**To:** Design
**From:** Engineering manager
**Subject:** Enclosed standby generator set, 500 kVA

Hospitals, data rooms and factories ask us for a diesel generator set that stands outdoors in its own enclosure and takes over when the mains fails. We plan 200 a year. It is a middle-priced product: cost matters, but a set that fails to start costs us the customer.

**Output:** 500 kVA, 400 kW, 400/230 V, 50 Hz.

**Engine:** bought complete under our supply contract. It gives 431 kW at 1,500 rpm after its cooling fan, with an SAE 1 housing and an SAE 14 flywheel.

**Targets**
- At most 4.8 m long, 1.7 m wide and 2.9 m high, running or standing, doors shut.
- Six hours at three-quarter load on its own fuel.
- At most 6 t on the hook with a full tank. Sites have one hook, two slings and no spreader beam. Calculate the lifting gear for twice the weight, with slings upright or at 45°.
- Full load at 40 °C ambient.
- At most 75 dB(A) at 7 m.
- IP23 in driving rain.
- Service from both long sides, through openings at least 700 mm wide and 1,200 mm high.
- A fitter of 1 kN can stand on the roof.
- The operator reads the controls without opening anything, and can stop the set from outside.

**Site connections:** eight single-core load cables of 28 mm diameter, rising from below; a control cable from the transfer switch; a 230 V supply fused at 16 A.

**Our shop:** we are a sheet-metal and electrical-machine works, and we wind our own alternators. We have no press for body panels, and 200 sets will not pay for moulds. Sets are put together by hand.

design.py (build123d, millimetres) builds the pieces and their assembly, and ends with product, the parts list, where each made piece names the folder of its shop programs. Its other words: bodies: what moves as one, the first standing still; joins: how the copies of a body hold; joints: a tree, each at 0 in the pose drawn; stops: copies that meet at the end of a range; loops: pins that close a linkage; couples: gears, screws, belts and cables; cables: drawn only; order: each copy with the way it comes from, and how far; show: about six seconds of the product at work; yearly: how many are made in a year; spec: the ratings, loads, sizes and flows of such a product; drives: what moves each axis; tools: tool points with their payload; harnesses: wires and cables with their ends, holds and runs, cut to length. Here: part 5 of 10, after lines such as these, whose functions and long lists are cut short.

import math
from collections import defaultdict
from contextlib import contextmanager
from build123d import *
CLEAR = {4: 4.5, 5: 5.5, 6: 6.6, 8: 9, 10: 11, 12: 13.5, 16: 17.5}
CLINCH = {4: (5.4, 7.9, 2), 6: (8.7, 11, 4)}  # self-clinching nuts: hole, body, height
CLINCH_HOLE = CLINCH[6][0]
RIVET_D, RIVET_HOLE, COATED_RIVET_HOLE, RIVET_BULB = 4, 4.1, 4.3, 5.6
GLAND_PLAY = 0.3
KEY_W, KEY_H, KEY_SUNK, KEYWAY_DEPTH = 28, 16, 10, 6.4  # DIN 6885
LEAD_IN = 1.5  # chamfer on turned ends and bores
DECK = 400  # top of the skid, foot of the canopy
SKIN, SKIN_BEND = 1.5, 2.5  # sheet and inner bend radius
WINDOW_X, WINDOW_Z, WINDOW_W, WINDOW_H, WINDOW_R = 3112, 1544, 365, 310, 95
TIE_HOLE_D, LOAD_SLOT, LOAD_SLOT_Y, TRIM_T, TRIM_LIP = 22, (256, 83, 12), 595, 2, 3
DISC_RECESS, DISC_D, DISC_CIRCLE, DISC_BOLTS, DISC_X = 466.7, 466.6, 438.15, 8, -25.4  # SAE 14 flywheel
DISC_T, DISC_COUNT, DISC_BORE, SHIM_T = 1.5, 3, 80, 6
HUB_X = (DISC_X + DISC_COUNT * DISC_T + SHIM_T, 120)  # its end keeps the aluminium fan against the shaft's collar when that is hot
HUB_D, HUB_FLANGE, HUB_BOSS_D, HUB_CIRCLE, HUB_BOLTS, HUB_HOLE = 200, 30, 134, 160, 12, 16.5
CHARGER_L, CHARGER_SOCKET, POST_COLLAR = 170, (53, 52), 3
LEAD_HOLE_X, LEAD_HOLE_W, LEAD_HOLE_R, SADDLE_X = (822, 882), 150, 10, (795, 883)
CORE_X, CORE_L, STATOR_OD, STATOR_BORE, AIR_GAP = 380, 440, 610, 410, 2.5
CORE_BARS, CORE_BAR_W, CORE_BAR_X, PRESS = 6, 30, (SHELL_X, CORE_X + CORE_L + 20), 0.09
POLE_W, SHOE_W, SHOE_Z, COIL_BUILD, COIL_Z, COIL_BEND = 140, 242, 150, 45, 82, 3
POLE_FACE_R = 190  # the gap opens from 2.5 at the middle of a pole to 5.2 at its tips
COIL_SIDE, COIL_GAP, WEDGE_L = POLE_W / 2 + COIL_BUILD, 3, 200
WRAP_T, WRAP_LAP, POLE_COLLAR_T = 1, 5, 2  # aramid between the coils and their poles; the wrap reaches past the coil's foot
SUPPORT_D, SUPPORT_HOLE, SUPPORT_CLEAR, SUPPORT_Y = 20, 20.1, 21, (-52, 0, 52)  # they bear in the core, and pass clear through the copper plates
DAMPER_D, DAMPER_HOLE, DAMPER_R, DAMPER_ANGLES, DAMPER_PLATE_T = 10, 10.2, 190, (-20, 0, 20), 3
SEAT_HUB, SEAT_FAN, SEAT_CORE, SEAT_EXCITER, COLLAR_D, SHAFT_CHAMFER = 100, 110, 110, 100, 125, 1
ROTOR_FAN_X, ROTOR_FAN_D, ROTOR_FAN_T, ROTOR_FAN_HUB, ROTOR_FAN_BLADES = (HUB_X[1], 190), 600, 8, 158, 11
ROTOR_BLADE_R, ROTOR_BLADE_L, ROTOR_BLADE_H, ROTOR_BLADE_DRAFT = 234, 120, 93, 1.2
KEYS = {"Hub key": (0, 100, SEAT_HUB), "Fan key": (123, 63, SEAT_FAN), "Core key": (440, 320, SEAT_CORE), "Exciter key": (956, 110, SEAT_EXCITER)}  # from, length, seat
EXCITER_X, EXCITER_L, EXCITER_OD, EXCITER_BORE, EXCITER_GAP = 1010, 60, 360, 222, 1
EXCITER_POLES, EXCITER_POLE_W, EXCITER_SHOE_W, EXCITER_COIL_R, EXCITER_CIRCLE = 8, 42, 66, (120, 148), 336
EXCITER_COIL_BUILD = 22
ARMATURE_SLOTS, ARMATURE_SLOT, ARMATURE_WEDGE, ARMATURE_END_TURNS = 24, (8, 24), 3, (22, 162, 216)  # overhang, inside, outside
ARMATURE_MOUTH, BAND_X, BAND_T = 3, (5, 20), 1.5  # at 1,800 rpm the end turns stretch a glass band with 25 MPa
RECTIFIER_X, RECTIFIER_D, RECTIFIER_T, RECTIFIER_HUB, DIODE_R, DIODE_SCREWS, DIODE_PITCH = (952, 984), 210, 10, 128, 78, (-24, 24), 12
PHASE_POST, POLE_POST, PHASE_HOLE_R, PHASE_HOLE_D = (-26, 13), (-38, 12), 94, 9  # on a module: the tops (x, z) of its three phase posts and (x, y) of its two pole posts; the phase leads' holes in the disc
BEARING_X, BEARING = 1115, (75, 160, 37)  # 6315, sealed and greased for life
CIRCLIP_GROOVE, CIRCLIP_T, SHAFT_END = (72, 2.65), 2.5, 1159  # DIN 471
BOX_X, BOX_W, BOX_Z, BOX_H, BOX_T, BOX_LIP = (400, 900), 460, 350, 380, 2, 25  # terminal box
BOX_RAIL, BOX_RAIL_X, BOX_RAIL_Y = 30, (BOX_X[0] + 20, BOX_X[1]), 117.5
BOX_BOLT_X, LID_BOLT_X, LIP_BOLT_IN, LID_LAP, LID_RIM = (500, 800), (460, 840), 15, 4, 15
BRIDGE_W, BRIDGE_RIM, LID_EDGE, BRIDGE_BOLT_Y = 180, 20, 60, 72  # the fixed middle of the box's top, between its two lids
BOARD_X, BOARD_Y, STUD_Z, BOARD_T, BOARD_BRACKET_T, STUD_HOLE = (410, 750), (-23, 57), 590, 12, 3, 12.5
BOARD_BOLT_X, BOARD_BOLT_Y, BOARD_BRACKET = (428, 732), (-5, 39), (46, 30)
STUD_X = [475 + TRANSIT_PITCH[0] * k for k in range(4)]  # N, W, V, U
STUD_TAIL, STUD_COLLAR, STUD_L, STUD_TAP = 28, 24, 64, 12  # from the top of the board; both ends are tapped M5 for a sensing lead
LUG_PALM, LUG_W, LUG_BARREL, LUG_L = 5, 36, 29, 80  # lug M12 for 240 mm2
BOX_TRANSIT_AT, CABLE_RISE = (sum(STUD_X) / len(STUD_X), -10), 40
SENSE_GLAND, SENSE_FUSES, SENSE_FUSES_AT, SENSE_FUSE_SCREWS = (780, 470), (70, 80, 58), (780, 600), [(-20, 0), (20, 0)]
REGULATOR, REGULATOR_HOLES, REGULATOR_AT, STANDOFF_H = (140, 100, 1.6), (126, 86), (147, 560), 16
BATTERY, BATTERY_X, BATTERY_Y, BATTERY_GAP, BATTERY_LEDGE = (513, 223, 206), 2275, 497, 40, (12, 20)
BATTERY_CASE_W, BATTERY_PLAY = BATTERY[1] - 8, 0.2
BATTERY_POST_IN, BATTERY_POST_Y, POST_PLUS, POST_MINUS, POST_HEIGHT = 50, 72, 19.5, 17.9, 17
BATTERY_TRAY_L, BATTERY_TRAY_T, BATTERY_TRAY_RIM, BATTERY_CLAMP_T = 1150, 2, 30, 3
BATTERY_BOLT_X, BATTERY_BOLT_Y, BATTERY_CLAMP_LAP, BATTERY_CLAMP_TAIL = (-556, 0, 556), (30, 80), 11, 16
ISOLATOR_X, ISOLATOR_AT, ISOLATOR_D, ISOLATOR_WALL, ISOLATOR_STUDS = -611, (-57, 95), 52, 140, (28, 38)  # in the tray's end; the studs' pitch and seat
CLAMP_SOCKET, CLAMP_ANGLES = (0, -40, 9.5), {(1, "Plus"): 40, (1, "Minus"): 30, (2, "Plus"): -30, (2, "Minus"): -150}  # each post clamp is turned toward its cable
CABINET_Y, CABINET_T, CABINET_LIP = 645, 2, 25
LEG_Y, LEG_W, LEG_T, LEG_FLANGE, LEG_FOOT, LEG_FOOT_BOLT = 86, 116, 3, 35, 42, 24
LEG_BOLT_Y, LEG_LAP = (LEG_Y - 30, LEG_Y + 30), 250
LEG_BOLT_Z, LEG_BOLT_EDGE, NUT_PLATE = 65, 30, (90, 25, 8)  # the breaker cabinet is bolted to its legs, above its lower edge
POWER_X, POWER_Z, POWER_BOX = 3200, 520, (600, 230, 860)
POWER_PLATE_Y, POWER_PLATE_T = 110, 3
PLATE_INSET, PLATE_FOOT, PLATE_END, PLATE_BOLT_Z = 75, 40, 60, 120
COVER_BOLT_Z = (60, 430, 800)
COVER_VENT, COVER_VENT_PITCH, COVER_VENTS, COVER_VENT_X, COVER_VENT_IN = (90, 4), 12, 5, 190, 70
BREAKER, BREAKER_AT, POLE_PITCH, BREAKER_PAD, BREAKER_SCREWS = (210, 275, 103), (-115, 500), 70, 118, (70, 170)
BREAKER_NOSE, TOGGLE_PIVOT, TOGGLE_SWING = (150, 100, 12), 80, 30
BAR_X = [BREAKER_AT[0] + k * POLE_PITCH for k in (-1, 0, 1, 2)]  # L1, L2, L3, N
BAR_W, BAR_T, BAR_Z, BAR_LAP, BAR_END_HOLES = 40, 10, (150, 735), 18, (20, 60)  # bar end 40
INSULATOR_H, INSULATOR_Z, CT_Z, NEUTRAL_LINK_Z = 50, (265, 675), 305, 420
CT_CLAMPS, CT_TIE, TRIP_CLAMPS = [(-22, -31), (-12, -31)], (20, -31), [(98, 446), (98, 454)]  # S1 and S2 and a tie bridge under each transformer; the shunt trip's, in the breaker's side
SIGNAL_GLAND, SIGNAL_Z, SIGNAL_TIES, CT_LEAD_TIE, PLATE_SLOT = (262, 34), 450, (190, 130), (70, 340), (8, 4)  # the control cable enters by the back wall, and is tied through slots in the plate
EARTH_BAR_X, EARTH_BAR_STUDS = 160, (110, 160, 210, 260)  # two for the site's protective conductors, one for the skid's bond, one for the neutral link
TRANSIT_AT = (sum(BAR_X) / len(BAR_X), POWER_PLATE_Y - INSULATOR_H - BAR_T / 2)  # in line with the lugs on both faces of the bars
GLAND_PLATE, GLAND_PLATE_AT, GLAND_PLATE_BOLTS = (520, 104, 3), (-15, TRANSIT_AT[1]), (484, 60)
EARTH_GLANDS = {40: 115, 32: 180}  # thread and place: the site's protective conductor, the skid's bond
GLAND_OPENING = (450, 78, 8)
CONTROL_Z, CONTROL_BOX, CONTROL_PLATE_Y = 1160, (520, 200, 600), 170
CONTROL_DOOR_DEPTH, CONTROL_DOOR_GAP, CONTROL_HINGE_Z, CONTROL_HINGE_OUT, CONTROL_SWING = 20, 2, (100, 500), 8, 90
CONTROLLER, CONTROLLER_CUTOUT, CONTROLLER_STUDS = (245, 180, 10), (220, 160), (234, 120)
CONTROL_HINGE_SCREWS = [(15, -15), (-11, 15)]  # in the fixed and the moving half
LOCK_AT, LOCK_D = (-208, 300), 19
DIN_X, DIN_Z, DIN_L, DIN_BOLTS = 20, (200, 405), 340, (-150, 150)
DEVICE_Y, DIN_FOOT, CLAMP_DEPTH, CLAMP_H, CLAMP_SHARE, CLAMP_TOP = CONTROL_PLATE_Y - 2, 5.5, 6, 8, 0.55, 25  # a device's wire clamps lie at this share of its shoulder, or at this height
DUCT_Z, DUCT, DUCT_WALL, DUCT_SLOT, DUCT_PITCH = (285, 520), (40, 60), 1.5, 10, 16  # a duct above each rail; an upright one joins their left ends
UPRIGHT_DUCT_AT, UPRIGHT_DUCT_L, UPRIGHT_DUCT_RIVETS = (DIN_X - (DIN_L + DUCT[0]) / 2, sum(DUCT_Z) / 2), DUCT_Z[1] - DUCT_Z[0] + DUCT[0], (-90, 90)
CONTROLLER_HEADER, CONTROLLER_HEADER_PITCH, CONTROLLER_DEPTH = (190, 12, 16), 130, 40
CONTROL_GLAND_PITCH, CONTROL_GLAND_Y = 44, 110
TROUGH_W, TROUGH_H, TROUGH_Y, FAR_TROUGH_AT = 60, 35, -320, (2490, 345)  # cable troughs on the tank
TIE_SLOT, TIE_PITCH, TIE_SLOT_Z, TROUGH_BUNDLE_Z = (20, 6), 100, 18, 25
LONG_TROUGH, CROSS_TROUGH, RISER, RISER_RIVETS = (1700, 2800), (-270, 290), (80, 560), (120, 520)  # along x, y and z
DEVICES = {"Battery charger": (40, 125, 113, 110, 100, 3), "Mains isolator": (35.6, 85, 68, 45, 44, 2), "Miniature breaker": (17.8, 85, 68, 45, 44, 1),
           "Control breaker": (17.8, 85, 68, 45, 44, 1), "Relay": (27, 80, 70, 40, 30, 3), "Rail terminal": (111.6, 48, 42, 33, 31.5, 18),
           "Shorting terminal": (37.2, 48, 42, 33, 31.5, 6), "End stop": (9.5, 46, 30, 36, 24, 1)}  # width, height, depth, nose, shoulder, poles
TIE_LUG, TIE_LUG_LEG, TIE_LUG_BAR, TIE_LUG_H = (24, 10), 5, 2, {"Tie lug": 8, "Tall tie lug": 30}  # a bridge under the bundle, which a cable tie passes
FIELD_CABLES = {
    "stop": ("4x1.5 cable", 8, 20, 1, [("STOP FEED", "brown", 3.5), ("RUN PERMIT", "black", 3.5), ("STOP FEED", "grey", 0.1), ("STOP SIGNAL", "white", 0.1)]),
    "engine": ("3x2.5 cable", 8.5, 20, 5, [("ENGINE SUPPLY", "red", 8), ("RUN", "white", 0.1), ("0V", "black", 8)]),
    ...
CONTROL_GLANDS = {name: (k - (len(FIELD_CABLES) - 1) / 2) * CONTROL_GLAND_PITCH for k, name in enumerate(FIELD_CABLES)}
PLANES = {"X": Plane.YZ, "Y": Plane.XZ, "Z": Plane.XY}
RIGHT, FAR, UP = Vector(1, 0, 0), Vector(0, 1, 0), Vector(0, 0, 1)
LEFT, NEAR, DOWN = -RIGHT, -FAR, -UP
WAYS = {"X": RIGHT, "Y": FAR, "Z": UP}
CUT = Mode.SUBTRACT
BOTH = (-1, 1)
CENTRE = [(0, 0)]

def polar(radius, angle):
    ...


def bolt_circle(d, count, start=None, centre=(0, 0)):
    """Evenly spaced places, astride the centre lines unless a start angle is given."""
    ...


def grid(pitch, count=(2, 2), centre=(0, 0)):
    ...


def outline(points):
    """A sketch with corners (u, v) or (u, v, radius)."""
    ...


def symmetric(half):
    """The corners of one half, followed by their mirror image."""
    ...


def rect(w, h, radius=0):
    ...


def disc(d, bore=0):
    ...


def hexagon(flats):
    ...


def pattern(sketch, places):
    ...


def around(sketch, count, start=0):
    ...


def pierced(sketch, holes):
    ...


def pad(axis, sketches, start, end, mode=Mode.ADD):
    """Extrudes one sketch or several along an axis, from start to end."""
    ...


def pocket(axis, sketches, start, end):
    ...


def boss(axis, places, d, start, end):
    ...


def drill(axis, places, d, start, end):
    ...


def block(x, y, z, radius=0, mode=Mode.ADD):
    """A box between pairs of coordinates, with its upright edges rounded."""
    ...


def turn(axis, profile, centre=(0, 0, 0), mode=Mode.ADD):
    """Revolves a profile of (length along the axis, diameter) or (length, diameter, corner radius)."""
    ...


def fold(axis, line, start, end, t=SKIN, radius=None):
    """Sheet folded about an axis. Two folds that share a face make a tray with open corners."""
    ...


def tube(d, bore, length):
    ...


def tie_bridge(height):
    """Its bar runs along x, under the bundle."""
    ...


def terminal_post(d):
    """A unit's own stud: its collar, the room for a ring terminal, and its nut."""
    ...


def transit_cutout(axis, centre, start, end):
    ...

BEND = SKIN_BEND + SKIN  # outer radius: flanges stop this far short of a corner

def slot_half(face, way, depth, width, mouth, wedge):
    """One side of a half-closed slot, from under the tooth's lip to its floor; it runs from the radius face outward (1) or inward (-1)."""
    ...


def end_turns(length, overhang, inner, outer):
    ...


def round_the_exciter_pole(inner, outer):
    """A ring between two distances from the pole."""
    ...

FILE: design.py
def make_exciter_pole_wrap():
    """Aramid tape round the pole, its edges cuffed out against shoe and yoke."""
    shoe, yoke = EXCITER_COIL_R
    with BuildPart() as wrap:
        pad("Z", round_the_exciter_pole(0, WRAP_T), shoe, yoke)
        for z in (shoe, yoke - WRAP_T):
            pad("Z", round_the_exciter_pole(0, EXCITER_COIL_BUILD), z, z + WRAP_T)
    return wrap.part


def make_exciter_coil():
    """310 turns at 3.5 A: 890 ampere-turns for gap and iron at 0.87 T, the rest against the loaded armature."""
    shoe, yoke = EXCITER_COIL_R
    with BuildPart() as coil:
        pad("Z", round_the_exciter_pole(WRAP_T, EXCITER_COIL_BUILD), shoe + WRAP_T, yoke - WRAP_T)
    return coil.part


# ================================================================ alternator: rotor
def keyed_bore(d, start, end, stock=0):
    drill("X", CENTRE, d - 2 * stock, start, end)
    block((start, end), (-KEY_W / 2, KEY_W / 2), (0, d / 2 + KEYWAY_DEPTH), mode=CUT)


SHAFT_STEPS = [(DISC_X - SHIM_T, HUB_X[0], DISC_BORE - 0.1), (*HUB_X, SEAT_HUB + PRESS), (HUB_X[1], ROTOR_FAN_X[1], SEAT_FAN + PRESS), (ROTOR_FAN_X[1], CORE_X, COLLAR_D),
               (CORE_X, CORE_X + CORE_L, SEAT_CORE + PRESS), (CORE_X + CORE_L, RECTIFIER_X[0], SEAT_CORE - 4), (RECTIFIER_X[0], EXCITER_X + EXCITER_L, SEAT_EXCITER + PRESS),
               (EXCITER_X + EXCITER_L, BEARING_X, SEAT_EXCITER - 3), (BEARING_X, SHAFT_END, BEARING[0] + 0.015)]  # from, to, diameter; the bearing's seat is m5


def chamfered_steps(steps, chamfers):
    """A stepped shaft's profile, with a lead-in at each step up."""
    profile = []
    for (start, end, d), lead, before, after in zip(steps, chamfers, [(0,), *steps], [*steps[1:], (0,)]):
        profile += [(start, d - 2 * lead), (start + lead, d)] if d > before[-1] else [(start, d)]
        profile += [(end - lead, d), (end, d - 2 * lead)] if d > after[-1] else [(end, d)]
    return profile


def make_shaft():
    groove = BEARING_X + BEARING[2]
    with BuildPart() as shaft:
        turn("X", [(SHAFT_STEPS[0][0], 0), *chamfered_steps(SHAFT_STEPS, [SHAFT_CHAMFER] * len(SHAFT_STEPS)), (SHAFT_END, 0)])
        pocket("X", disc(COLLAR_D, CIRCLIP_GROOVE[0]), groove, groove + CIRCLIP_GROOVE[1])
        for start, length, seat in KEYS.values():
            block((start, start + length), (-KEY_W / 2, KEY_W / 2), (seat / 2 - KEY_SUNK, seat), KEY_W / 2, CUT)
    return shaft.part


DAMPERS = [polar(DAMPER_R, 90 * pole + angle) for pole in range(4) for angle in DAMPER_ANGLES]
SUPPORTS = [tuple(Vector(y, SHOE_Z + SUPPORT_D / 2).rotate(Axis.Z, 90 * pole))[:2] for pole in range(4) for y in SUPPORT_Y]


def four_poles(inset, length):
    body, shoe, crown = POLE_W / 2 - inset, SHOE_W / 2 - inset, STATOR_BORE / 2 - AIR_GAP
    with BuildSketch(mode=Mode.PRIVATE) as pole:
        add(outline(symmetric([(body, body), (body, SHOE_Z), (shoe, SHOE_Z), (shoe, STATOR_BORE / 2)])))
        add(Pos(0, crown - POLE_FACE_R) * disc(2 * POLE_FACE_R - inset), mode=Mode.INTERSECT)
    pad("X", [rect(2 * body, 2 * body), *around(pole.face(), 4)], 0, length)
    drill("X", DAMPERS, DAMPER_HOLE, 0, length)


def make_rotor_core(stock=0):
    with BuildPart() as core:
        four_poles(0, CORE_L)
        drill("X", SUPPORTS, SUPPORT_HOLE, 0, CORE_L)
        keyed_bore(SEAT_CORE, 0, CORE_L, stock)
    return core.part


def make_damper_plate():
    """Joins the damper bars into a cage, which also holds the laminations together."""
    with BuildPart() as plate:
        four_poles(COIL_BEND + 1, DAMPER_PLATE_T)
        drill("X", SUPPORTS, SUPPORT_CLEAR, 0, DAMPER_PLATE_T)
        drill("X", CENTRE, COLLAR_D + 7, 0, DAMPER_PLATE_T)
    return plate.part


def make_damper_bar():
    with BuildPart() as bar:
        boss("X", CENTRE, DAMPER_D, -DAMPER_PLATE_T, CORE_L + DAMPER_PLATE_T)
    return bar.part


WEDGE = [(0, COIL_GAP), (COIL_GAP, 0), (SHOE_Z - COIL_SIDE, 0), (SHOE_Z - COIL_SIDE, SHOE_W / 2 - COIL_SIDE), (SHOE_W / 2 - COIL_SIDE, SHOE_Z - COIL_SIDE), (0, SHOE_Z - COIL_SIDE)]


def make_coil_wedge():
    """Lies under the tips of two pole shoes, and holds the sides of their coils against the spin."""
    with BuildPart() as wedge:
        pad("X", outline(WEDGE), -WEDGE_L / 2, WEDGE_L / 2)
    return wedge.part


def round_the_pole(build_up):
    """The outline of what is wound so thick on a pole and its damper plates."""
    return rect(CORE_L + 2 * (COIL_BEND + build_up), POLE_W + 2 * build_up, COIL_BEND + build_up)


def field_coil_outline():
    return rect(CORE_L + 2 * COIL_BUILD, POLE_W + 2 * COIL_BUILD, COIL_BUILD)


def make_pole_wrap():
    """Four layers of aramid paper round the pole's body."""
    with BuildPart() as wrap:
        pad("Z", pierced(round_the_pole(WRAP_T), [round_the_pole(0)]), COIL_Z - WRAP_LAP, SHOE_Z)
    return wrap.part


def make_pole_collar():
    """Aramid board, pushed in from each end. It keeps the coil off the pole's shoe and the support bars."""
    with BuildPart() as collar:
        pad("Z", pierced(field_coil_outline(), [round_the_pole(WRAP_T)]), SHOE_Z - POLE_COLLAR_T, SHOE_Z)
        split(bisect_by=Plane.YZ)
    return collar.part


def make_support_bar():
    """Passes through a pole's shoe, and stands out over both ends of its coil."""
    with BuildPart() as bar:
        boss("X", CENTRE, SUPPORT_D, -COIL_BUILD, CORE_L + COIL_BUILD)
    return bar.part


def make_field_coil():
    """104 turns at 80 A, bevelled at its foot to clear its neighbours."""
    with BuildPart() as coil:
        pad("Z", field_coil_outline(), COIL_Z, SHOE_Z - POLE_COLLAR_T)
        chamfer(coil.faces().sort_by(Axis.Z)[0].edges(), COIL_SIDE + COIL_GAP - COIL_Z)
        pocket("Z", round_the_pole(WRAP_T), COIL_Z, SHOE_Z)
    return coil.part


def make_drive_hub():
    (face, end), back = HUB_X, HUB_X[0] + HUB_FLANGE
    with BuildPart() as hub:
        turn("X", [(face, SEAT_HUB), (face, HUB_D - 2 * LEAD_IN), (face + LEAD_IN, HUB_D), (back, HUB_D), (back, HUB_BOSS_D, 2 * LEAD_IN),
                   (end - LEAD_IN, HUB_BOSS_D), (end, HUB_BOSS_D - 2 * LEAD_IN), (end, SEAT_HUB + 2 * LEAD_IN), (end - LEAD_IN, SEAT_HUB)])
        keyed_bore(SEAT_HUB, *HUB_X)
        drill("X", bolt_circle(HUB_CIRCLE, HUB_BOLTS, 0), 16, face, back)
    return hub.part


def hub_plate(d, bore, t):
    pad("X", disc(d, bore), 0, t)
    drill("X", bolt_circle(HUB_CIRCLE, HUB_BOLTS, 0), HUB_HOLE, 0, t)


def flex_plate(d, bore):
    hub_plate(d, bore, DISC_T)
    drill("X", bolt_circle(DISC_CIRCLE, DISC_BOLTS), CLEAR[12], 0, DISC_T)


def make_coupling_disc():
    with BuildPart() as plate:
        flex_plate(DISC_D, DISC_BORE)  # SAE 14 disc
    return plate.part


def make_disc_shim():
    with BuildPart() as shim:
        hub_plate(HUB_D, DISC_BORE + 0.5, SHIM_T)
    return shim.part


def rotor_fan_body(fan):
    start, end = ROTOR_FAN_X
    face = start + ROTOR_FAN_T
    turn("X", [(start, 0), (start, ROTOR_FAN_D), (face, ROTOR_FAN_D), (face, ROTOR_FAN_HUB + 6, 10), (end, ROTOR_FAN_HUB), (end, 0)])
    blades = around(Pos(ROTOR_BLADE_R, 0) * rect(ROTOR_BLADE_L, ROTOR_FAN_T, 3), ROTOR_FAN_BLADES)
    extrude([Plane.YZ.offset(face).location * blade for blade in blades], amount=ROTOR_BLADE_H, taper=ROTOR_BLADE_DRAFT)
    roots = fan.edges().filter_by_position(Axis.X, face - 0.1, face + 0.1)
    fillet([edge for edge in roots if not edge.is_closed], 3)


def make_rotor_fan():
    with BuildPart() as fan:
        rotor_fan_body(fan)
        keyed_bore(SEAT_FAN, *ROTOR_FAN_X)
    return fan.part


ARMATURE_SIDE = slot_half(EXCITER_BORE / 2 - EXCITER_GAP, -1, *ARMATURE_SLOT[::-1], ARMATURE_MOUTH, ARMATURE_WEDGE)


def armature_slots(side):
    return around(outline(symmetric(side)), ARMATURE_SLOTS, 180 / ARMATURE_SLOTS)


def make_armature_core(stock=0):
    with BuildPart() as core:
        pad("X", disc(EXCITER_BORE - 2 * EXCITER_GAP), 0, EXCITER_L)
        keyed_bore(SEAT_EXCITER, 0, EXCITER_L, stock)
        pocket("X", armature_slots([(ARMATURE_MOUTH / 2, EXCITER_BORE / 2), *ARMATURE_SIDE]), 0, EXCITER_L)
    return core.part


def make_armature_winding():
    with BuildPart() as winding:
        pad("X", armature_slots(ARMATURE_SIDE), 0, EXCITER_L)  # with the wedges under the teeth's lips
        pad("X", armature_slots(ARMATURE_SIDE[1:]), -10, EXCITER_L + 10)
        end_turns(EXCITER_L, *ARMATURE_END_TURNS)
    return winding.part


def make_armature_band():
    """Resin glass tape, wound under tension over the end turns."""
    return tube(ARMATURE_END_TURNS[2] + 2 * BAND_T, ARMATURE_END_TURNS[2], BAND_X[1] - BAND_X[0])


DIODE_HOLES = [tuple(Vector(y, DIODE_R).rotate(Axis.Z, 120 * k))[:2] for k in range(3) for y in DIODE_SCREWS]
PHASE_Y = [y for y, _ in grid((DIODE_PITCH, 0), (3, 1))]
PHASE_HOLES = [tuple(Vector(y, PHASE_HOLE_R).rotate(Axis.Z, 120 * side))[:2] for side in BOTH for y in PHASE_Y]


def make_rectifier_disc():
    start, end = RECTIFIER_X
    with BuildPart() as carrier:
        turn("X", [(start + LEAD_IN, SEAT_EXCITER), (start, SEAT_EXCITER + 2 * LEAD_IN), (start, RECTIFIER_HUB), (EXCITER_X, RECTIFIER_HUB), (EXCITER_X, SEAT_EXCITER)])
        pad("X", disc(RECTIFIER_D, RECTIFIER_HUB), end - RECTIFIER_T, end)
        keyed_bore(SEAT_EXCITER, start, EXCITER_X)
        drill("X", DIODE_HOLES, 5, end - RECTIFIER_T, end)
        drill("X", PHASE_HOLES, PHASE_HOLE_D, end - RECTIFIER_T, end)
    return carrier.part


def make_rectifier_module(phases):
    with BuildPart() as module:
        pad("X", rect(62, 22, 3), -6, 0)
        pad("X", rect(36, 22), -32, -6)
        boss("X", [(s * POLE_POST[1], 0) for s in BOTH], 9, POLE_POST[0], -32)
        for y in phases:
            boss("Z", [(PHASE_POST[0], y)], 8, 0, PHASE_POST[1])
        drill("X", [(y, 0) for y in DIODE_SCREWS], CLEAR[5], -6, 0)
    return module.part


# ================================================================ alternator: terminal box
LID_BOLTS = [(x, s * (BOX_W / 2 - LIP_BOLT_IN)) for x in LID_BOLT_X for s in BOTH]
BRIDGE_BOLTS = [(x, s * BRIDGE_BOLT_Y) for x in LID_BOLT_X for s in BOTH]
BOARD_BOLTS = [(x, y) for x in BOARD_BOLT_X for y in BOARD_BOLT_Y]
BOX_BOLTS = [(x, s * BOX_RAIL_Y) for x in BOX_BOLT_X for s in BOTH]


def make_terminal_box():
    half = BOX_W / 2
    with BuildPart() as box:
        fold("X", symmetric([(BOX_LIP - half, BOX_H), (-half, BOX_H), (-half, 0)]), BOX_X[0] + BOX_T, BOX_X[1] - BOX_T, BOX_T)
        block(LEAD_HOLE_X, (-LEAD_HOLE_W / 2, LEAD_HOLE_W / 2), (0, BOX_T), LEAD_HOLE_R, CUT)
        drill("Z", BOX_BOLTS, CLEAR[8], 0, BOX_T)
        drill("Z", LID_BOLTS, CLINCH_HOLE, BOX_H - BOX_T, BOX_H)
        drill("Y", [(SENSE_FUSES_AT[0] + x, SENSE_FUSES_AT[1] - BOX_Z) for x, _ in SENSE_FUSE_SCREWS], CLEAR[4], -half, BOX_T - half)
        drill("Y", [(SENSE_GLAND[0], SENSE_GLAND[1] - BOX_Z)], 20 + GLAND_PLAY, -half, BOX_T - half)
    return box.part


def make_lead_grommet():
    def edge(out):
        return rect(LEAD_HOLE_X[1] - LEAD_HOLE_X[0] + 2 * out, LEAD_HOLE_W + 2 * out, LEAD_HOLE_R + out)

    with BuildPart() as grommet:
        for out, start, end in ((TRIM_LIP, BOX_T, BOX_T + TRIM_T), (0, 0, BOX_T), (TRIM_LIP / 3, -TRIM_T, 0)):
            pad("Z", pierced(edge(out), [edge(-TRIM_T)]), start, end)
    return grommet.part


def make_box_end():
    with BuildPart() as end:
        pad("X", Pos(0, BOX_H / 2) * rect(BOX_W, BOX_H, 2 * BOX_T), 0, BOX_T)
    return end.part


def make_regulator_end():
    with BuildPart() as end:
        add(make_box_end())
        drill("X", grid(REGULATOR_HOLES[::-1], centre=(REGULATOR_AT[0], REGULATOR_AT[1] - BOX_Z)), CLEAR[4], 0, BOX_T)
    return end.part


def make_box_bridge():
    """Carries the main cables' transit, so that the lids come off without disturbing it."""
    with BuildPart() as bridge:
        fold("X", symmetric([(BRIDGE_W / 2, -BRIDGE_RIM), (BRIDGE_W / 2, 0)]), BOX_X[0] + BOX_T, BOX_X[1] - BOX_T, BOX_T)
        transit_cutout("Z", BOX_TRANSIT_AT, -BOX_T, 0)
        drill("Z", BRIDGE_BOLTS, CLINCH_HOLE, -BOX_T, 0)
    return bridge.part


def make_box_lid():
    half, start, end = BOX_W / 2 + LID_LAP, BOX_X[0] - LID_LAP, BOX_X[1] + LID_LAP
    with BuildPart() as lid:
        fold("X", [(half, -LID_RIM), (half, SKIN), (LID_EDGE, SKIN)], start + BEND, end - BEND)
        fold("Y", [(end, -LID_RIM), (end, SKIN), (start, SKIN), (start, -LID_RIM)], LID_EDGE, half - BEND)
        drill("Z", [(x, y) for x, y in LID_BOLTS + BRIDGE_BOLTS if y > 0], CLEAR[6], 0, SKIN)
    return lid.part

def make_board_bracket():
    """A channel from the box's floor to its bridge."""
    width, depth = BOARD_BRACKET
    with BuildPart() as bracket:
        fold("Z", symmetric([(-width / 2, depth), (-width / 2, 0)]), BOX_T, BOX_H - BOX_T, BOARD_BRACKET_T)
        drill("Y", [(0, STUD_Z - BOX_Z + y) for y in BOARD_BOLT_Y], CLEAR[6], 0, BOARD_BRACKET_T)
    return bracket.part


def make_terminal_board():
    with BuildPart() as board:
        block(BOARD_X, BOARD_Y, (0, BOARD_T))
        drill("Z", BOARD_BOLTS, CLEAR[6], 0, BOARD_T)
        drill("Z", [(x, 0) for x in STUD_X], STUD_HOLE, 0, BOARD_T)
    return board.part


def make_terminal_stud():
    with BuildPart() as stud:
        boss("Z", CENTRE, 12, -STUD_TAIL, STUD_L)
        pad("Z", hexagon(24), 0, STUD_COLLAR)
        for z in (-STUD_TAIL, STUD_L - STUD_TAP):
            drill("Z", CENTRE, 5, z, z + STUD_TAP)
    return stud.part


def make_regulator_board():
    """The bare board. Its 5 A fuse, bridge, field transistor, comparator, trimmers and five tabs are placed on it when it is made."""
    with BuildPart() as board:
        pad("Z", rect(*REGULATOR[:2]), 0, REGULATOR[2])
        drill("Z", grid(REGULATOR_HOLES), 4.3, 0, REGULATOR[2])
    return board.part


SENSE_FUSE_X = [x for x, _ in grid((SENSE_FUSES[0] / len(STUD_X), 0), (len(STUD_X), 1))]


def make_sensing_fuses():
    width, height, depth = SENSE_FUSES
    with BuildPart() as holder:
        pad("Z", rect(width, height, 2), 0, 44)
        pad("Z", pattern(rect(16, 45, 1), [(x, 0) for x in SENSE_FUSE_X]), 44, depth)
        drill("Z", SENSE_FUSE_SCREWS, 4, 0, 8)
    return holder.part


def make_cable_lug(palm, barrel, length):
    """Lug M12, with the conductor crimped in its barrel, which points along +x."""
    with BuildPart() as lug:
        block((-15, 30), (-palm / 2, palm / 2), (0, LUG_PALM), 6)
        pad("Y", outline([(16, LUG_PALM), (30, LUG_PALM), (30, barrel - 5)]), 4.5 - barrel / 2, barrel / 2 - 4.5)
        boss("X", [(0, barrel / 2)], barrel - 0.2, 29, length)
        drill("Z", CENTRE, 13, 0, LUG_PALM)
    return lug.part


# ================================================================ batteries
BATTERY_POSTS = {"Plus": (-BATTERY_POST_Y, POST_PLUS), "Minus": (BATTERY_POST_Y, POST_MINUS)}


def post_taper(d):
    return [(0, 0), (0, d), (POST_HEIGHT, d - POST_HEIGHT / 9), (POST_HEIGHT, 0)]  # battery post, 1 in 9


def make_battery():
    (length, width, height), (ledge, ledge_h) = BATTERY, BATTERY_LEDGE
    with BuildPart() as battery:
        pad("Z", rect(length - 2 * ledge, BATTERY_CASE_W, 8), 0, height - 26)
        fillet(battery.faces().sort_by(Axis.Z)[0].edges(), 3)
        pad("Y", Pos(0, ledge_h / 2) * rect(length, ledge_h, 3), 14 - width / 2, width / 2 - 14)
        pad("Z", rect(length - 2 * ledge, width, 8), height - 26, height)
        block((-230, 150), (-75, 75), (height, height + 10), 10)
        chamfer(battery.faces().sort_by(Axis.Z)[-1].edges(), 4)
        pocket("Z", pattern(rect(350, 22, 4), grid((0, 76), (1, 2), (-40, 0))), height + 6, height + 10)
        for s in BOTH:  # grips
            block((s * (length / 2 - ledge - 6), s * length / 2), (-45, 45), (height - 20, height - 6), mode=CUT)
        for y, d in BATTERY_POSTS.values():
            turn("Z", post_taper(d), (length / 2 - BATTERY_POST_IN, y, height))
    return battery.part


def make_post_clamp(d):
    with BuildPart() as clamp:
        boss("Z", CENTRE, 30, 2, POST_HEIGHT)
        block((-10, 10), (CLAMP_SOCKET[1], 24), (2, POST_HEIGHT))
        boss("X", [(18, 9.5)], 8, -18, 18)
        turn("Z", post_taper(d), mode=CUT)
    return clamp.part


def make_post_cover():
    with BuildPart() as cover:
        block((-23, 23), (-42, 29), (1, 28), 6)
        fillet(cover.faces().sort_by(Axis.Z)[-1].edges(), 5)
        block((-20, 20), (-42, 26), (1, POST_HEIGHT), mode=CUT)
    return cover.part


def make_battery_tray():
    half, bend = BATTERY_CASE_W / 2 + BATTERY_PLAY + BATTERY_TRAY_T, 2 * BATTERY_TRAY_T
    with BuildPart() as tray:
        fold("X", symmetric([(-half, BATTERY_TRAY_RIM), (-half, 0)]), ISOLATOR_X + bend, BATTERY_TRAY_L / 2, BATTERY_TRAY_T)
        fold("Y", [(ISOLATOR_X, ISOLATOR_WALL), (ISOLATOR_X, 0), (0, 0)], bend - half, half - bend, BATTERY_TRAY_T)
        drill("Z", [(x, y) for x in BATTERY_BOLT_X for y in BATTERY_BOLT_Y], CLEAR[8], 0, BATTERY_TRAY_T)
        drill("X", [ISOLATOR_AT], ISOLATOR_D + 0.5, ISOLATOR_X, ISOLATOR_X + BATTERY_TRAY_T)
    return tray.part


def make_battery_isolator():
    studs = grid((0, ISOLATOR_STUDS[0]), (1, 2))
    with BuildPart() as case:
        turn("Z", [(-30, 0), (-30, ISOLATOR_D), (0, ISOLATOR_D), (0, 68), (12, 68, 4), (12, 16.1), (4, 16.1), (4, 22.1), (0, 22.1), (0, 0)])
        pad("Z", pattern(hexagon(17), studs), POST_COLLAR - ISOLATOR_STUDS[1], -30)
        add([Plane((*stud, POST_COLLAR - ISOLATOR_STUDS[1]), z_dir=DOWN).location * terminal_post(10) for stud in studs])
    return case.part


def make_battery_isolator_knob():
    with BuildPart() as knob:
        turn("Z", [(0.1, 0), (0.1, 22), (3.9, 22), (3.9, 16), (12.1, 16), (12.1, 50), (18, 50, 3), (18, 0)])
        pad("Z", rect(12, 56, 5), 17, 38)
    return knob.part


def make_battery_isolator_nut():
    with BuildPart() as nut:
        pad("Z", pierced(hexagon(62), [disc(ISOLATOR_D)]), -BATTERY_TRAY_T - 8, -BATTERY_TRAY_T)
    return nut.part


BATTERY_CLAMP_Y = (BATTERY_BOLT_Y[0] - 20, BATTERY_BOLT_Y[1] + 20)


def make_battery_end_clamp():
    ledge, height = BATTERY_GAP / 2 + BATTERY[0] - BATTERY_BOLT_X[-1], BATTERY_LEDGE[1]
    with BuildPart() as clamp:
        fold("Y", [(ledge - BATTERY_CLAMP_LAP, height), (ledge + BATTERY_PLAY, height), (ledge + BATTERY_PLAY, 0), (BATTERY_CLAMP_TAIL, 0)], *BATTERY_CLAMP_Y, BATTERY_CLAMP_T)
        drill("Z", [(0, y) for y in BATTERY_BOLT_Y], CLEAR[8], 0, BATTERY_CLAMP_T)
    return clamp.part


def make_battery_middle_clamp():
    ledge, height = -BATTERY_GAP / 2, BATTERY_LEDGE[1]
    with BuildPart() as clamp:
        fold("Y", symmetric([(ledge - BATTERY_CLAMP_LAP, height), (ledge + BATTERY_PLAY, height), (ledge + BATTERY_PLAY, 0)]), *BATTERY_CLAMP_Y, BATTERY_CLAMP_T)
        drill("Z", [(0, y) for y in BATTERY_BOLT_Y], CLEAR[8], 0, BATTERY_CLAMP_T)
    return clamp.part


# ================================================================ cabinets
def plate_bolts(size):
    return grid((size[0] - 2 * PLATE_INSET + PLATE_FOOT, size[2] - 2 * PLATE_BOLT_Z), centre=(0, size[2] / 2))


def cabinet_walls(size):
    half, depth, height = size[0] / 2, *size[1:]
    fold("Z", symmetric([(half - CABINET_LIP, 0), (half, 0), (half, depth)]), CABINET_T, height - CABINET_T, CABINET_T)
    drill("Y", plate_bolts(size), CLEAR[8], depth - CABINET_T, depth)


def cabinet_cap(size):
    """A cabinet's bottom; turned over, its top."""
    half, depth = size[0] / 2, size[1]
    pad("Z", outline(symmetric([(half, 2 * CABINET_T), (half, depth, 2 * CABINET_T)])), 0, CABINET_T)
    fold("X", [(0, CABINET_LIP), (0, 0), (CABINET_LIP, 0)], CABINET_LIP + 0.5 - half, half - CABINET_LIP - 0.5, CABINET_T)


def mounting_plate(size, front, t):
    half, back = size[0] / 2 - PLATE_INSET, size[1] - CABINET_T - t
    fold("Z", symmetric([(-half - PLATE_FOOT, back), (-half, back), (-half, front)]), PLATE_END, size[2] - PLATE_END, t)
    drill("Y", plate_bolts(size), CLEAR[8], back, back + t)


def cabinet_leg(cabinet_z, lap=LEG_LAP):
    """x outward from the cabinet's side, y from the leg's middle, z from the deck."""
    half, rise = LEG_W / 2, cabinet_z - DECK
    with BuildPart() as leg:
        fold("Z", [(LEG_FLANGE, half), (0, half), (0, -half), (LEG_FLANGE, -half)], 2 * LEG_T, rise + lap, LEG_T)
        fold("Y", [(0, rise), (0, 0), (LEG_FOOT, 0)], 2 * LEG_T - half, half - 2 * LEG_T, LEG_T)
        drill("Z", [(LEG_FOOT_BOLT, y - LEG_Y) for y in LEG_BOLT_Y], CLEAR[8], 0, LEG_T)
    return leg.part


COVER_BOLTS = [(s * (POWER_BOX[0] / 2 - LIP_BOLT_IN), z) for s in BOTH for z in COVER_BOLT_Z]
BAR_FACE = POWER_PLATE_Y - INSULATOR_H - BAR_T
INSULATORS = [(x, z) for x in BAR_X for z in INSULATOR_Z]
BREAKER_PADS = [BREAKER_AT[1] + s * BREAKER_PAD for s in BOTH]


def make_breaker_cabinet():
    with BuildPart() as cabinet:
        cabinet_walls(POWER_BOX)
        drill("Y", [SIGNAL_GLAND], 25 + GLAND_PLAY, POWER_BOX[1] - CABINET_T, POWER_BOX[1])  # gland hole M25
        drill("X", [(y, LEG_BOLT_Z) for y in LEG_BOLT_Y], CLEAR[8], -POWER_BOX[0] / 2, POWER_BOX[0] / 2)
        drill("Y", COVER_BOLTS, CLINCH_HOLE, 0, CABINET_T)
    return cabinet.part


def make_breaker_cabinet_top():
    with BuildPart() as top:
        cabinet_cap(POWER_BOX)
        transit_cutout("Z", (-TRANSIT_AT[0], TRANSIT_AT[1]), 0, CABINET_T)
    return top.part


def make_breaker_cabinet_bottom():
    with BuildPart() as bottom:
        cabinet_cap(POWER_BOX)
        pocket("Z", Pos(*GLAND_PLATE_AT) * rect(*GLAND_OPENING), 0, CABINET_T)
        drill("Z", grid(GLAND_PLATE_BOLTS, centre=GLAND_PLATE_AT), CLINCH_HOLE, 0, CABINET_T)
    return bottom.part


def make_gland_plate():
    with BuildPart() as plate:  # aluminium, so that no steel ring closes round one phase
        pad("Z", rect(*GLAND_PLATE[:2], 6), -GLAND_PLATE[2], 0)
        drill("Z", grid(GLAND_PLATE_BOLTS), CLEAR[6], -GLAND_PLATE[2], 0)
        transit_cutout("Z", (TRANSIT_AT[0] - GLAND_PLATE_AT[0], 0), -GLAND_PLATE[2], 0)
        for thread, x in EARTH_GLANDS.items():  # gland holes M40 and M32
            drill("Z", [(x - GLAND_PLATE_AT[0], 0)], thread + GLAND_PLAY, -GLAND_PLATE[2], 0)
    return plate.part


def make_breaker_plate():
    through = (POWER_PLATE_Y, POWER_PLATE_Y + POWER_PLATE_T)
    with BuildPart() as plate:
        mounting_plate(POWER_BOX, POWER_PLATE_Y, POWER_PLATE_T)
        drill("Y", grid(BREAKER_SCREWS, centre=BREAKER_AT), CLEAR[6], *through)
        drill("Y", INSULATORS + [(EARTH_BAR_X, z) for z in EARTH_BAR_STUDS], CLEAR[10], *through)
        pocket("Y", pattern(rect(*PLATE_SLOT), [slot for x in SIGNAL_TIES for slot in grid((0, 14), (1, 2), (x, SIGNAL_Z))]), *through)
        pocket("Y", pattern(rect(*PLATE_SLOT[::-1]), grid((14, 0), (2, 1), CT_LEAD_TIE)), *through)
    return plate.part


def make_breaker_cover():
    width, _, height = POWER_BOX
    vents = [vent for z in (COVER_VENT_IN, height - COVER_VENT_IN) for vent in grid((0, COVER_VENT_PITCH), (1, COVER_VENTS), (COVER_VENT_X, z))]
    with BuildPart() as cover:
        pad("Y", Pos(0, height / 2) * rect(width - 6, height - 6, 12), -CABINET_T, 0)
        pocket("Y", Pos(*BREAKER_AT) * rect(BREAKER_NOSE[0] + 3, BREAKER_NOSE[1] + 3, 2), -CABINET_T, 0)
        pocket("Y", pattern(rect(*COVER_VENT), vents), -CABINET_T, 0)
        drill("Y", COVER_BOLTS, CLEAR[6], -CABINET_T, 0)
    return cover.part


def make_breaker_leg():
    with BuildPart() as leg:
        add(cabinet_leg(POWER_Z, LEG_BOLT_Z + LEG_BOLT_EDGE))
        drill("X", [(y - LEG_Y, POWER_Z - DECK + LEG_BOLT_Z) for y in LEG_BOLT_Y], CLEAR[8], 0, LEG_T)
    return leg.part


NUT_PLATE_HOLES = [(y - LEG_Y, 0) for y in LEG_BOLT_Y]


def make_nut_plate():
    with BuildPart() as plate:
        pad("Z", rect(*NUT_PLATE[:2], 3), 0, NUT_PLATE[2])
        drill("Z", NUT_PLATE_HOLES, 8, 0, NUT_PLATE[2])
    return plate.part


def make_breaker():
    width, height, depth = BREAKER
    sweep_out = [(Vector(0, TOGGLE_PIVOT) + Vector(10, reach).rotate(Axis.Z, -TOGGLE_SWING / 2)) for reach in (0, 50)]
    with BuildPart() as breaker:
        pad("Z", rect(width, height, 4), 0, depth)
        pad("Z", rect(*BREAKER_NOSE[:2], 3), depth, depth + BREAKER_NOSE[2])
        pocket("Z", pattern(rect(52, 84), grid((POLE_PITCH, height), (3, 2))), INSULATOR_H, depth)
        drill("Z", grid((POLE_PITCH, 2 * BREAKER_PAD), (3, 2)), 10, INSULATOR_H - 20, INSULATOR_H)
        drill("Z", grid(BREAKER_SCREWS), CLEAR[6], 0, depth)
        drill("Z", grid(BREAKER_SCREWS), 12, 38, depth)
        pocket("X", outline(symmetric([(p.X, p.Y) for p in sweep_out])), -15.1, 15.1)
        drill("X", [(0, TOGGLE_PIVOT)], 30.2, -15.1, 15.1)
        drill("X", [(z - BREAKER_AT[1], POWER_PLATE_Y - y) for y, z in TRIP_CLAMPS], 5, width / 2 - CLAMP_DEPTH, width / 2)
    return breaker.part


def make_breaker_toggle():
    with BuildPart() as toggle:
        boss("X", CENTRE, 30, -15, 15)
        pad("X", outline(symmetric([(10, 0), (10, 58, 5)])), -15, 15)
    return toggle.part


LINE_LUG_Z, LOAD_LUG_Z = BAR_Z[1] - BAR_END_HOLES[0], [BAR_Z[0] + z for z in BAR_END_HOLES]
BARS = {"Line bar": (BREAKER_PADS[1] - BAR_LAP, BAR_Z[1], [BREAKER_PADS[1], INSULATOR_Z[1]], [LINE_LUG_Z]),
        "Load bar": (BAR_Z[0], BREAKER_PADS[0] + BAR_LAP, [BREAKER_PADS[0], INSULATOR_Z[0]], LOAD_LUG_Z),
        "Neutral bar": (*BAR_Z, [*INSULATOR_Z, NEUTRAL_LINK_Z], [LINE_LUG_Z, *LOAD_LUG_Z]),
        "Earth bar": (EARTH_BAR_STUDS[0] - 20, EARTH_BAR_STUDS[-1] + 20, EARTH_BAR_STUDS, [])}  # from, to, holes for M10 and for M12


def copper_bar(name):
    start, end, screws, lugs = BARS[name]
    with BuildPart() as bar:
        block((-BAR_W / 2, BAR_W / 2), (0, BAR_T), (start, end))
        drill("Y", [(0, z) for z in screws], CLEAR[10], 0, BAR_T)
        if lugs:
            drill("Y", [(0, z) for z in lugs], CLEAR[12], 0, BAR_T)
    return bar.part


def make_line_bar():
    return copper_bar("Line bar")


def make_load_bar():
    return copper_bar("Load bar")


def make_neutral_bar():
    return copper_bar("Neutral bar")


def make_earth_bar():
    return copper_bar("Earth bar")


def make_bar_insulator():
    with BuildPart() as post:
        boss("Z", CENTRE, 40, 0, INSULATOR_H)
        pad("Z", outline(bolt_circle(50, 8, 0)), 15, 35)
        for z in (0, INSULATOR_H - 17.5):
            drill("Z", CENTRE, 10, z, z + 17.5)
    return post.part


def make_current_transformer():
    with BuildPart() as case:  # CT window for a bar 40 x 10
        pad("Z", pierced(rect(66, 80, 8), [rect(BAR_W + 1, BAR_T + 1)]), 0, 35)
        for s in BOTH:  # its two screws pinch the bar
            block((-8, 8), (s * 12, s * 18), (35, 49))
            boss("Y", [(0, 43)], 5, s * BAR_T / 2, s * 24)
        drill("Z", CT_CLAMPS, 5, 0, CLAMP_DEPTH)
        add(Pos(*CT_TIE) * Rot(180, 0, 0) * tie_bridge(TIE_LUG_H["Tall tie lug"]))
    return case.part


CONTROL_FACE, CONTROLLER_Z = -CONTROL_DOOR_GAP - CONTROL_DOOR_DEPTH, WINDOW_Z - CONTROL_Z
CONTROL_HINGE = (CONTROL_BOX[0] / 2 + CONTROL_HINGE_OUT, -CONTROL_DOOR_GAP / 2)
FIXED_HINGE_SCREWS, MOVING_HINGE_SCREWS = ([(CONTROL_HINGE[1] + y, height + z) for height in CONTROL_HINGE_Z] for y, z in CONTROL_HINGE_SCREWS)


def make_control_cabinet():
    with BuildPart() as cabinet:
        cabinet_walls(CONTROL_BOX)
        drill("X", FIXED_HINGE_SCREWS, CLINCH[4][0], 0, CONTROL_BOX[0] / 2)
    return cabinet.part


def make_control_cabinet_top():
    with BuildPart() as top:
        cabinet_cap(CONTROL_BOX)
    return top.part


def make_control_cabinet_bottom():
    with BuildPart() as bottom:
        cabinet_cap(CONTROL_BOX)
        for name, x in CONTROL_GLANDS.items():  # gland holes M16, M20 and M25
            drill("Z", [(x, CONTROL_GLAND_Y)], FIELD_CABLES[name][2] + GLAND_PLAY, 0, CABINET_T)
    return bottom.part


RAIL_SCREWS = [(DIN_X + x, z) for x in DIN_BOLTS for z in DIN_Z]
DUCT_RIVETS = [*((DIN_X + x, z) for x in DIN_BOLTS for z in DUCT_Z), *((UPRIGHT_DUCT_AT[0], UPRIGHT_DUCT_AT[1] + z) for z in UPRIGHT_DUCT_RIVETS)]


def make_control_plate():
    with BuildPart() as plate:
        mounting_plate(CONTROL_BOX, CONTROL_PLATE_Y, CABINET_T)
        for places, hole in ((RAIL_SCREWS, CLEAR[5]), (DUCT_RIVETS, RIVET_HOLE)):
            drill("Y", places, hole, CONTROL_PLATE_Y, CONTROL_PLATE_Y + CABINET_T)
    return plate.part


def make_control_leg():
    with BuildPart() as leg:
        add(cabinet_leg(CONTROL_Z))
        drill("X", [(0, z) for z in RISER_RIVETS], COATED_RIVET_HOLE, 0, LEG_T)
    return leg.part


def cable_trough(start, end):
    """An open channel with slots for cable ties in its sides."""
    half = TROUGH_W / 2
    fold("X", symmetric([(-half, TROUGH_H), (-half, 0)]), start, end)
    pocket("Y", pattern(rect(*TIE_SLOT), grid((TIE_PITCH, 0), ((end - start) // TIE_PITCH, 1), ((start + end) / 2, TIE_SLOT_Z))), -half, half)


def make_long_trough():
    with BuildPart() as trough:
        cable_trough(*LONG_TROUGH)
    return trough.part


def make_cross_trough():
    with BuildPart() as trough:
        cable_trough(*CROSS_TROUGH)
    return trough.part


def make_riser_trough():
    with BuildPart() as trough:
        cable_trough(*RISER)
        drill("Z", [(x, 0) for x in RISER_RIVETS], RIVET_HOLE, 0, SKIN)
    return trough.part


def make_control_door():
    half, height = CONTROL_BOX[0] / 2, CONTROL_BOX[2]
    with BuildPart() as door:
        fold("Z", symmetric([(-half, CONTROL_DOOR_DEPTH), (-half, 0)]), BEND, height - BEND)
        fold("X", [(CONTROL_DOOR_DEPTH, height), (0, height), (0, 0), (CONTROL_DOOR_DEPTH, 0)], BEND - half, half - BEND)
        pocket("Y", Pos(0, CONTROLLER_Z) * rect(*CONTROLLER_CUTOUT, 2), 0, SKIN)
        drill("Y", grid(CONTROLLER_STUDS, centre=(0, CONTROLLER_Z)), CLEAR[4], 0, SKIN)
        drill("Y", [LOCK_AT], LOCK_D + 0.3, 0, SKIN)
        drill("X", [(y - CONTROL_FACE, z) for y, z in MOVING_HINGE_SCREWS], CLEAR[4], 0, half)
    return door.part


def make_cabinet_hinge_pin():
    with BuildPart() as half:
        turn("Z", [(-30, 0), (-30, 14, 3), (0, 14), (0, 7), (30.2, 7), (30.2, 12), (33, 12, 2), (33, 0)])
        block((-CONTROL_HINGE_OUT, 0), (3, 22), (-26, 0))
        block((0, 17), (0, 5), (-8, 0))
        block((9, 17), (0, 5), (0, 12))  # stop
        drill("X", CONTROL_HINGE_SCREWS[:1], CLEAR[4], -CONTROL_HINGE_OUT, 0)
    return half.part


def make_cabinet_hinge_sleeve():
    with BuildPart() as half:
        boss("Z", CENTRE, 14, 0.1, 30.1)
        block((-CONTROL_HINGE_OUT, 0), (-17, -3), (0.1, 26))
        drill("Z", CENTRE, 7.1, 0, 31)
        drill("X", CONTROL_HINGE_SCREWS[1:], 4, -CONTROL_HINGE_OUT, 0)
    return half.part


def make_cabinet_lock():
    with BuildPart() as case:
        turn("Z", [(-16, 12.1), (-16, LOCK_D), (0, LOCK_D), (0, 28), (5, 26), (5, 16.2), (1, 16.2), (1, 12.1)])
    return case.part


def make_cabinet_lock_nut():
    with BuildPart() as nut:
        pad("Z", pierced(hexagon(24), [disc(LOCK_D)]), -SKIN - 5, -SKIN)
    return nut.part


def make_cabinet_lock_plug():
    catch = CONTROL_FACE - CABINET_T
    with BuildPart() as plug:
        turn("Z", [(catch, 0), (catch, 16), (-16.1, 16), (-16.1, 12), (1.1, 12), (1.1, 16), (4, 16), (4, 0)])
        block((-7, 7), (-2, 2), (4, 10), 1)
        drill("Z", CENTRE, 4, catch, catch + 8)
    return plug.part


def make_cabinet_lock_cam():
    through = (CONTROL_FACE - CABINET_T - 3, CONTROL_FACE - CABINET_T)
    with BuildPart() as cam:
        block((-40, 9), (-9, 9), through, 4)
        drill("Z", CENTRE, CLEAR[4], *through)
    return cam.part


def make_controller():
    face = CONTROLLER[2]
    keys = [(x, -60) for x in (-78, -46, -13, 20, 52, 84)] + [(x, -22) for x in (-78, 84)]
    with BuildPart() as controller:
        pad("Z", rect(*CONTROLLER[:2], 16), 0, face)
        fillet(controller.faces().sort_by(Axis.Z)[-1].edges(), 4)
        pad("Z", rect(CONTROLLER_CUTOUT[0] - 2, CONTROLLER_CUTOUT[1] - 2, 4), -CONTROLLER_DEPTH, 0)
        pocket("Z", [Pos(-4, 22) * rect(76, 46, 3), Pos(70, 22) * rect(40, 44, 2)], face - 1.5, face)  # display and text insert
        boss("Z", keys, 17, face, face + 1.5)
        boss("Z", [(-78, 30), *bolt_circle(36, 4, 0, (-78, 30))], 12, face, face + 1.5)
        boss("Z", grid((0, 11), (1, 4), (43, 22)), 4, face, face + 0.8)
        boss("Z", grid(CONTROLLER_STUDS), 4, -10, 0)
        pad("Z", pattern(rect(*CONTROLLER_HEADER[:2]), grid((0, CONTROLLER_HEADER_PITCH), (1, 2))), -CONTROLLER_DEPTH - CONTROLLER_HEADER[2], -CONTROLLER_DEPTH)
    return controller.part


def make_din_rail():
    with BuildPart() as din:  # DIN rail, hat 35 x 7.5
        pad("X", outline(symmetric([(13.5, 0), (13.5, 6.5), (17.5, 6.5), (17.5, 7.5), (12.5, 7.5), (12.5, 1)])), -DIN_L / 2, DIN_L / 2)
        pocket("Z", pattern(rect(15, 5.3, 2.65), grid((25, 0), (13, 1))), 0, 1)
    return din.part


def duct_slots(length):
    return [x for x, _ in grid((DUCT_PITCH, 0), (int(length // DUCT_PITCH), 1))]


def slotted_duct(length, rivets):
    """Its fingers end in a groove for the cover."""
    half, height = DUCT[0] / 2, DUCT[1] - DUCT_WALL
    neck = half - DUCT_WALL
    pad("X", outline(symmetric([(half, 0), (half, height - 6), (neck - 0.5, height - 6), (neck - 0.5, height - 2), (neck, height - 2), (neck, height),
                                (neck - 2, height), (neck - 2, height - 7.5), (neck, height - 7.5), (neck, 1)])), -length / 2, length / 2)
    pocket("Y", pattern(rect(DUCT_SLOT, height), [(x, height / 2 + 5) for x in duct_slots(length)]), -half, half)
    drill("Z", [(x, 0) for x in rivets], RIVET_HOLE, 0, 1)


def make_wire_duct():
    with BuildPart() as duct:
        slotted_duct(DIN_L, DIN_BOLTS)
    return duct.part


def make_upright_duct():
    with BuildPart() as duct:
        slotted_duct(UPRIGHT_DUCT_L, UPRIGHT_DUCT_RIVETS)
        pocket("Y", pattern(rect(2 * DUCT[0], 2 * DUCT[1]), grid((UPRIGHT_DUCT_L, 0), (2, 1), (0, DUCT[1] + 1))), -DUCT[0], 0)  # the fingers are broken out where the other ducts join it
    return duct.part


def make_duct_cover(length):
    half, top = DUCT[0] / 2, DUCT[1]
    neck, under = half - DUCT_WALL, top - DUCT_WALL
    with BuildPart() as cover:
        pad("X", outline(symmetric([(half, top), (half, under - 5), (neck - 0.4, under - 5), (neck - 0.4, under - 2), (neck, under - 2), (neck, under)])), -length / 2, length / 2)
    return cover.part


def clamp_height(name):
    return DIN_FOOT + min(CLAMP_SHARE * DEVICES[name][4], CLAMP_TOP)


def make_rail_device(name):
    width, height, depth, nose, shoulder, poles = DEVICES[name]
    clamps = clamp_height(name)
    with BuildPart() as device:  # DIN foot
        pad("Z", rect(width, height), 0, shoulder + DIN_FOOT)
        pad("Z", rect(width, nose), 0, depth + DIN_FOOT)
        pocket("Z", rect(width, 32), 0, DIN_FOOT)
        pocket("Z", rect(width, 35.2), DIN_FOOT - 1.2, DIN_FOOT)
        pocket("Z", pattern(rect(width / poles / 2, 2 * CLAMP_DEPTH), grid((width / poles, height), (poles, 2))), clamps - CLAMP_H / 2, clamps + CLAMP_H / 2)
        if name in ("Mains isolator", "Miniature breaker", "Control breaker"):
            block((3 - width / 2, width / 2 - 3), (2, 8), (depth, depth + 14))  # toggle
    return device.part


# ================================================================ assembly sequence
def at(point, way=UP, angle=0):
    """A place whose z points along way, turned about it by angle."""
    way = Vector(way).normalized()
    return Plane(point, x_dir=FAR if abs(way.X) > 0.9 else RIGHT, z_dir=way).location * Rot(0, 0, angle)


def on(axis, level, places):
    """The places of a sketch across an axis, as points at that level."""
    return [(PLANES[axis].location * Pos(*place)).position + WAYS[axis] * level for place in places]


def rounded(vector):
    return [round(value, 4) + 0.0 for value in vector]
